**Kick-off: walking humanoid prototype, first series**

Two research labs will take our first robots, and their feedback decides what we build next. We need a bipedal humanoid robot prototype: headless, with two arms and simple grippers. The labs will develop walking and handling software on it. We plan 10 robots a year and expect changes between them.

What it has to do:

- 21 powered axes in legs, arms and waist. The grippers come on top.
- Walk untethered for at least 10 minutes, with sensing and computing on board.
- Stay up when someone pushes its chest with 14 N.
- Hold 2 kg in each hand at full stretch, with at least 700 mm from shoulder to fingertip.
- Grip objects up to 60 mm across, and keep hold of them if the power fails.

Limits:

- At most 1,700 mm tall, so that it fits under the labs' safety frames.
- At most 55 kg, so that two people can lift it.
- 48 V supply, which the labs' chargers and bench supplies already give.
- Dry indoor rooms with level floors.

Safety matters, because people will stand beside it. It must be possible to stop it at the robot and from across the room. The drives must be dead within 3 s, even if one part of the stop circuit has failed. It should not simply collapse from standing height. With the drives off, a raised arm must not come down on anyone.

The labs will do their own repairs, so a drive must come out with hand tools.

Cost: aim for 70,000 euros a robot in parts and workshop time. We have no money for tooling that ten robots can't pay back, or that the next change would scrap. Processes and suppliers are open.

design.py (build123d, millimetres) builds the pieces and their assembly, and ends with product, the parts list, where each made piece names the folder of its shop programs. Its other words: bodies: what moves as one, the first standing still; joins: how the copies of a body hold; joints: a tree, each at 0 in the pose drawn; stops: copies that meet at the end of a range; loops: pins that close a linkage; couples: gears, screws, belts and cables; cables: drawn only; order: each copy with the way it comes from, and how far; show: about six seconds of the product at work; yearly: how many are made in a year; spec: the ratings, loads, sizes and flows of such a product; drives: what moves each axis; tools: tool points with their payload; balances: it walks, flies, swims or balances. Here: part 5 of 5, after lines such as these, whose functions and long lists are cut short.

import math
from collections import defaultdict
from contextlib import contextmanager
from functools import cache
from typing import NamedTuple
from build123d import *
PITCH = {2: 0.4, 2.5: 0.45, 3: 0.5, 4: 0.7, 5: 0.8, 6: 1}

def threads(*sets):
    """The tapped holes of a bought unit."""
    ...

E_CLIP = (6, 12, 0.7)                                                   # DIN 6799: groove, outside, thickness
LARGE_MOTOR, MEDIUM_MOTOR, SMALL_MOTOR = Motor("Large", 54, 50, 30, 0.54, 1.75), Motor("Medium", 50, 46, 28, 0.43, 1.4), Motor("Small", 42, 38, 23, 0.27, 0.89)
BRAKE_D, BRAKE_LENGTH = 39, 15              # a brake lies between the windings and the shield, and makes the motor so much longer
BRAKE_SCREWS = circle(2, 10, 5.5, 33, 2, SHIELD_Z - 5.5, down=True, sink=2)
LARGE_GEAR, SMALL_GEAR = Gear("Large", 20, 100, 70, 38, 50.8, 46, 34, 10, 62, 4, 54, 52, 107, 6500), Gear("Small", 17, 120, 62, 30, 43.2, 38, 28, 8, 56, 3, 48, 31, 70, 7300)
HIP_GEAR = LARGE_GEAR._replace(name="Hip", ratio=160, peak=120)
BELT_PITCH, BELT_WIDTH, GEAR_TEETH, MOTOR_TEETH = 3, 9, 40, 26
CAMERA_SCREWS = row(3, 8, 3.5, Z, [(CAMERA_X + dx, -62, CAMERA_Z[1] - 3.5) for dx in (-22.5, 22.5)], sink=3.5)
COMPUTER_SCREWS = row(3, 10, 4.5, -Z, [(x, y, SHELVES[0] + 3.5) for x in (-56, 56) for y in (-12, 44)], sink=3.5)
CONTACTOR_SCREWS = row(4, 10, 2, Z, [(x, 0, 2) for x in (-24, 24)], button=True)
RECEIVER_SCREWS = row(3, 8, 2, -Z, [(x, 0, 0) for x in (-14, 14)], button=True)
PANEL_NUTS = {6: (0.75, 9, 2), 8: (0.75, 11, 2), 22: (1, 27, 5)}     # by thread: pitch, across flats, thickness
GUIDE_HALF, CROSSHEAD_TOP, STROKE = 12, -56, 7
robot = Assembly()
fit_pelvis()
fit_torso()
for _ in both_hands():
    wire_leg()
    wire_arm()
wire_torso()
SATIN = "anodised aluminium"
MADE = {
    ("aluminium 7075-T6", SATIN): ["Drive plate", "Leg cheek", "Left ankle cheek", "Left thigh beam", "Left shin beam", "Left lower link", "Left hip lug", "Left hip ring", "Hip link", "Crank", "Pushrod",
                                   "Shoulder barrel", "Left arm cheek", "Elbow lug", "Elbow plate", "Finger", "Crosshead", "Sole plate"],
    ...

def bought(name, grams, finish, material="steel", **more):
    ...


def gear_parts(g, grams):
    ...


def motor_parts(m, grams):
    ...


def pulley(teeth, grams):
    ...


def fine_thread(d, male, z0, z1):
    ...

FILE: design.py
BRAKE, LEAD_SCREW = "spring-applied friction brake 48 V 4 W, 0.32 N m, for holding and emergency stops", "lead screw Tr8x1.5 with sliding coupling, clip grooves and bronze nut"
PLUG = "keyed XT30(2+2) plug, two power and two data poles, 15 A rated, 30 A peak"
BOUGHT = {
    **gear_parts(LARGE_GEAR, (370, 200, 60)), **gear_parts(HIP_GEAR, (370, 200, 60)), **gear_parts(SMALL_GEAR, (240, 120, 40)),
    **{f"{g.name} encoder ring": bought(f"magnetic encoder ring, bore {g.output}", 5, "black plastic", "ferrite") for g in (LARGE_GEAR, SMALL_GEAR)},
    **motor_parts(LARGE_MOTOR, (100, 35)), **motor_parts(MEDIUM_MOTOR, (85, 30)), **motor_parts(SMALL_MOTOR, (60, 20)),
    "Pulley 40T": pulley(GEAR_TEETH, 34), "Pulley 26T": pulley(MOTOR_TEETH, 14),
    "Leg belt": bought("timing belt HTD 240-3M-9", 6, "black rubber", "rubber", flexible=True), "Elbow belt": bought("timing belt HTD 222-3M-9", 6, "black rubber", "rubber", flexible=True),
    "Brake coil": bought(BRAKE, 70, "blackened steel", threads=threads(BRAKE_SCREWS.at(Pos(0, 0, -BRAKE_LENGTH)))), "Brake disc": bought(BRAKE, 20, "steel"),
    "Lead screw": bought(LEAD_SCREW, 65, "stainless steel"), "Lead nut": bought(LEAD_SCREW, 20, "bronze", "bronze"),
    "Encoder magnet": {"bought": "MAGNET 6x2.5"}, "Encoder head": bought("magnetic encoder read head 3.3 V", 1, "black plastic", "plastic"),
    "Load cell": bought("button load cell 16 x 7 with M3 thread, 2 kN, with CAN amplifier, 9 to 75 V", 8, "stainless steel", threads=[{"male": False, "d": 3, "pitch": PITCH[3], "from": [0, 0, 0], "to": [0, 0, 5]}]),
    "Inertial sensor": bought("inertial measurement unit, 9 to 75 V, 1 W, CAN", 20, "black plastic", "aluminium"),
    "Battery": bought("lithium-ion battery pack 13S2P of 21700 cells, 48 V 10 Ah, in a hard case, with protection board, thermistor and keyed XT60 plug", 2200, "black plastic", "plastic"),
    "Contactor": bought("sealed DC contactor 50 A 600 V, coil 12 V 2 W with its own clamp, with mirror contact", 100, "black plastic", "plastic", threads=[{**t, "to": [*t["to"][:2], -9]} for t in threads(CONTACTOR_SCREWS)]),
    "Brake resistor": bought("braking resistor 4.7 ohm 50 W, aluminium housed", 30, "brass", "aluminium"),
    "Stop receiver": bought("radio emergency stop receiver 12 V 1 W, two safety contacts", 25, "black plastic", "plastic", threads=threads(RECEIVER_SCREWS)),
    "Computer": bought("fanless embedded computer 12 V 25 W, with real-time controller, five CAN ports and 12 V inputs and outputs", 480, "black paint", "aluminium", threads=threads(COMPUTER_SCREWS)),
    "Depth camera": bought("stereo depth camera, USB 5 V 2 W", 70, "black plastic", "aluminium", threads=threads(CAMERA_SCREWS)),
    "Toggle switch": bought("toggle switch 60 V 5 A", 5, "chrome", threads=fine_thread(6, True, -2, 6)), "Charge socket": bought("DC charge socket 60 V 5 A", 5, "chrome", threads=fine_thread(8, True, -2, 10)),
    "Stop button": bought("emergency stop button 22 mm, two normally closed contacts", 35, "#c0281e plastic", "plastic", threads=fine_thread(22, True, 0, -10)),
    **{f"Panel nut M{d}": bought(f"panel nut M{d}x{pitch}", 10 if d > 20 else 0.8, "nickel", "brass", threads=fine_thread(d, False, 0, thick)) for d, (pitch, _, thick) in PANEL_NUTS.items()},
    "Driver socket": bought(PLUG.replace("plug", "socket"), 2, "black plastic", "plastic"), "Cable plug": bought(PLUG, 2, "black plastic", "plastic"),
    "Fused plug": bought(f"{PLUG}, with a fuse of 0.5 A 125 V in its hood", 2, "black plastic", "plastic"),
    "Wave spring": bought("wave spring for a 688 bearing, 15.7 x 12.2 x 0.2", 0.1, "steel", "spring steel", flexible=True),
    "Heat pad": bought("insulating thermal gap pad 22 x 5 x 1, 6 W/mK", 0.3, "grey plastic", "silicone"), "Bumper": bought("polyurethane sleeve 8 x 11 x 6, 95 Shore A", 0.3, "black rubber", "TPU"),
    "Arming socket": bought("single-pole socket with its plug, 60 V 5 A", 5, "nickel", "brass"), "Board spacer": bought("spacer 6 x 3.2 x 6", 1, "brass", "brass"),
    "Rod bush": bought("steel-backed PTFE composite bush ISO 3547, 8 x 10 x 12", 2.5, "bronze", "steel"), "Lead sleeve": bought("rubber cable sleeve 2.8 x 4.5 x 10", 0.1, "black rubber", "rubber"),
    "E-clip": {"bought": f"DIN6799 {E_CLIP[0]}"}, **{f"Spring pin 4x{n}": bought(f"slotted spring pin ISO 8752, 4 x {n}, hardened spring steel", round(0.06 * n, 1), "zinc steel") for n in (12, 16)},
    "Grommet": bought("rubber sleeve grommet for a 4 mm cable", 0.3, "black rubber", "rubber"),
    **{name: bought(f"screw-mount cable saddle with tie, for {name.split()[-1]}", 0.6, "black plastic", "PA6") for name in robot.places if name.startswith("Cable clamp")},
    **{f"Bearing {size} {ring} ring": {"bought": f"BEARING {size}"} for size in (686, 688, 608, 6902) for ring in ("inner", "outer")},
}
STANDARDS = {"Screw": "ISO4762", "Button screw": "ISO7380", "Set screw": "ISO4026", "Nut": "ISO4032", "Dowel": "ISO2338"}


def describe(name):
    kind, _, size = name.rpartition(" ")
    if kind in STANDARDS:
        return {"bought": f"{STANDARDS[kind]} {size}"}
    if name in BOUGHT:
        return BOUGHT[name]
    material, finish = next((key for key, names in MADE.items() if name.replace("Right ", "Left ") in names), ("aluminium 6061-T6", SATIN))
    return {"folder": name.lower().replace(" ", "_"), "material": material, "finish": finish}


def pose(seconds, both=None, **sides):
    moves = {f"{side} {joint}": value for joint, value in (both or {}).items() for side in ("left", "right")}
    for side, values in sides.items():
        moves.update({"waist": values} if side == "waist" else {f"{side} {joint}": value for joint, value in values.items()})
    return {"move": moves, "seconds": seconds}


STANCE = {joint: 0 for joint in ("hip roll", "hip yaw", "hip pitch", "knee", "ankle", "foot crank")}
STEP = {"hip roll": -6, "hip yaw": 10, "hip pitch": -40, "knee": 60, "ankle": -12, "foot crank": -8}

product = {
    "name": "Bipedal humanoid robot prototype, 21 axes",
    "yearly": 10,
    "pieces": {name: describe(name) for name in robot.places},
    "bodies": robot.bodies, "joins": robot.joins, "joints": robot.joints, "stops": robot.stops, "loops": robot.loops, "couples": robot.couples,
    "drives": robot.drives, "tools": robot.tools, "balances": True, "order": robot.steps,
    # Rails. Pack: 48 V, 10 Ah, through a 30 A fuse on the power board; charged through its own socket and protection board.
    #   Logic rail: 12 V, 3 A, from the power board's converter behind a 3 A fuse and the logic switch: computer, radio stop receiver, contactor coils.
    #   Drive rail: 48 V, 30 A, behind two DC contactors in series; the second closes once the rail has charged through a fused resistor.
    #   Above 56 V a chopper puts the braking energy into the resistor on the back panel.
    #   USB 5 V, 0.4 A, from the computer: depth camera. Each driver makes its own 12 V and 3.3 V.
    # Stop: two channels, each through one contact of the button and one of the radio receiver, behind the arming link and the drive switch.
    #   The computer sees a channel open and crouches; 2 s later that channel's contactor cuts all drives, whatever the computer does.
    #   A channel stays off until the computer's start pulse, which passes both contactors' mirror contacts: a welded one bars the start.
    # Motors: each has its driver board under its cap (48 V; 10 A rated and 26 A peak in the phases), with the rotor's angle sensor and
    #   the thermistor's input. The driver holds each joint to its gear's peak torque,
    #   and each arm joint to 150 degrees a second, which keeps an arm's cable to 11 A at rated torque.
    #   Nine cables of 48 V and CAN (1.5 mm2 cores; plugs 15 A rated, 30 A peak), each behind its own 15 A fuse, run from driver to driver:
    #   for each leg, hip roll - hip yaw, hip pitch - knee, and ankle - foot crank; for each arm, shoulder pitch - shoulder roll - arm twist -
    #   elbow - gripper; and the waist. The most loaded, hip pitch - knee, draws 14.5 A at rated torque and full speed, 30 A at peak.
    #   They share five CAN buses (both hips; each thigh and shin; left arm and waist; right arm), closed by 120 ohms in the farthest plugs.
    # Brakes (shoulder pitch and roll, 48 V, 4 W): the brake output of that motor's driver; they close when the rail drops or the driver resets.
    # Output encoders (3.3 V): a lead to the encoder plug of that joint's driver; the grippers count their motor's turns and have none.
    # Load cells (one chain in each foot) and inertial sensor, 48 V and CAN: from the free socket of the knee's and the waist's driver, fused at 0.5 A.
    # There is no fan. The short leads under each cap, from board to windings, brake and sockets, are not drawn
    "cables": robot.cables,
    "show": [pose(1, {"elbow": -30}, left={**STEP, "shoulder pitch": 20}, right={"shoulder pitch": -25}),
             pose(1, left={**STANCE, "shoulder pitch": -25}, right={**STEP, "shoulder pitch": 20}),
             pose(1.2, {**STANCE, "shoulder pitch": -50, "shoulder roll": 20, "arm twist": 25, "elbow": -50, "gripper": STROKE}),
             pose(0.6, {"shoulder roll": 2, "gripper": 0}),
             pose(1.2, {"shoulder pitch": -65, "elbow": -70}, waist=35),
             pose(0.5, {"gripper": STROKE}),
             pose(1.2, {"shoulder pitch": 0, "shoulder roll": 0, "arm twist": 0, "elbow": 0, "gripper": 0}, waist=0)],
    "spec": {"grams": 42200, "size": [None, None, 1550], "volts": 48},
}
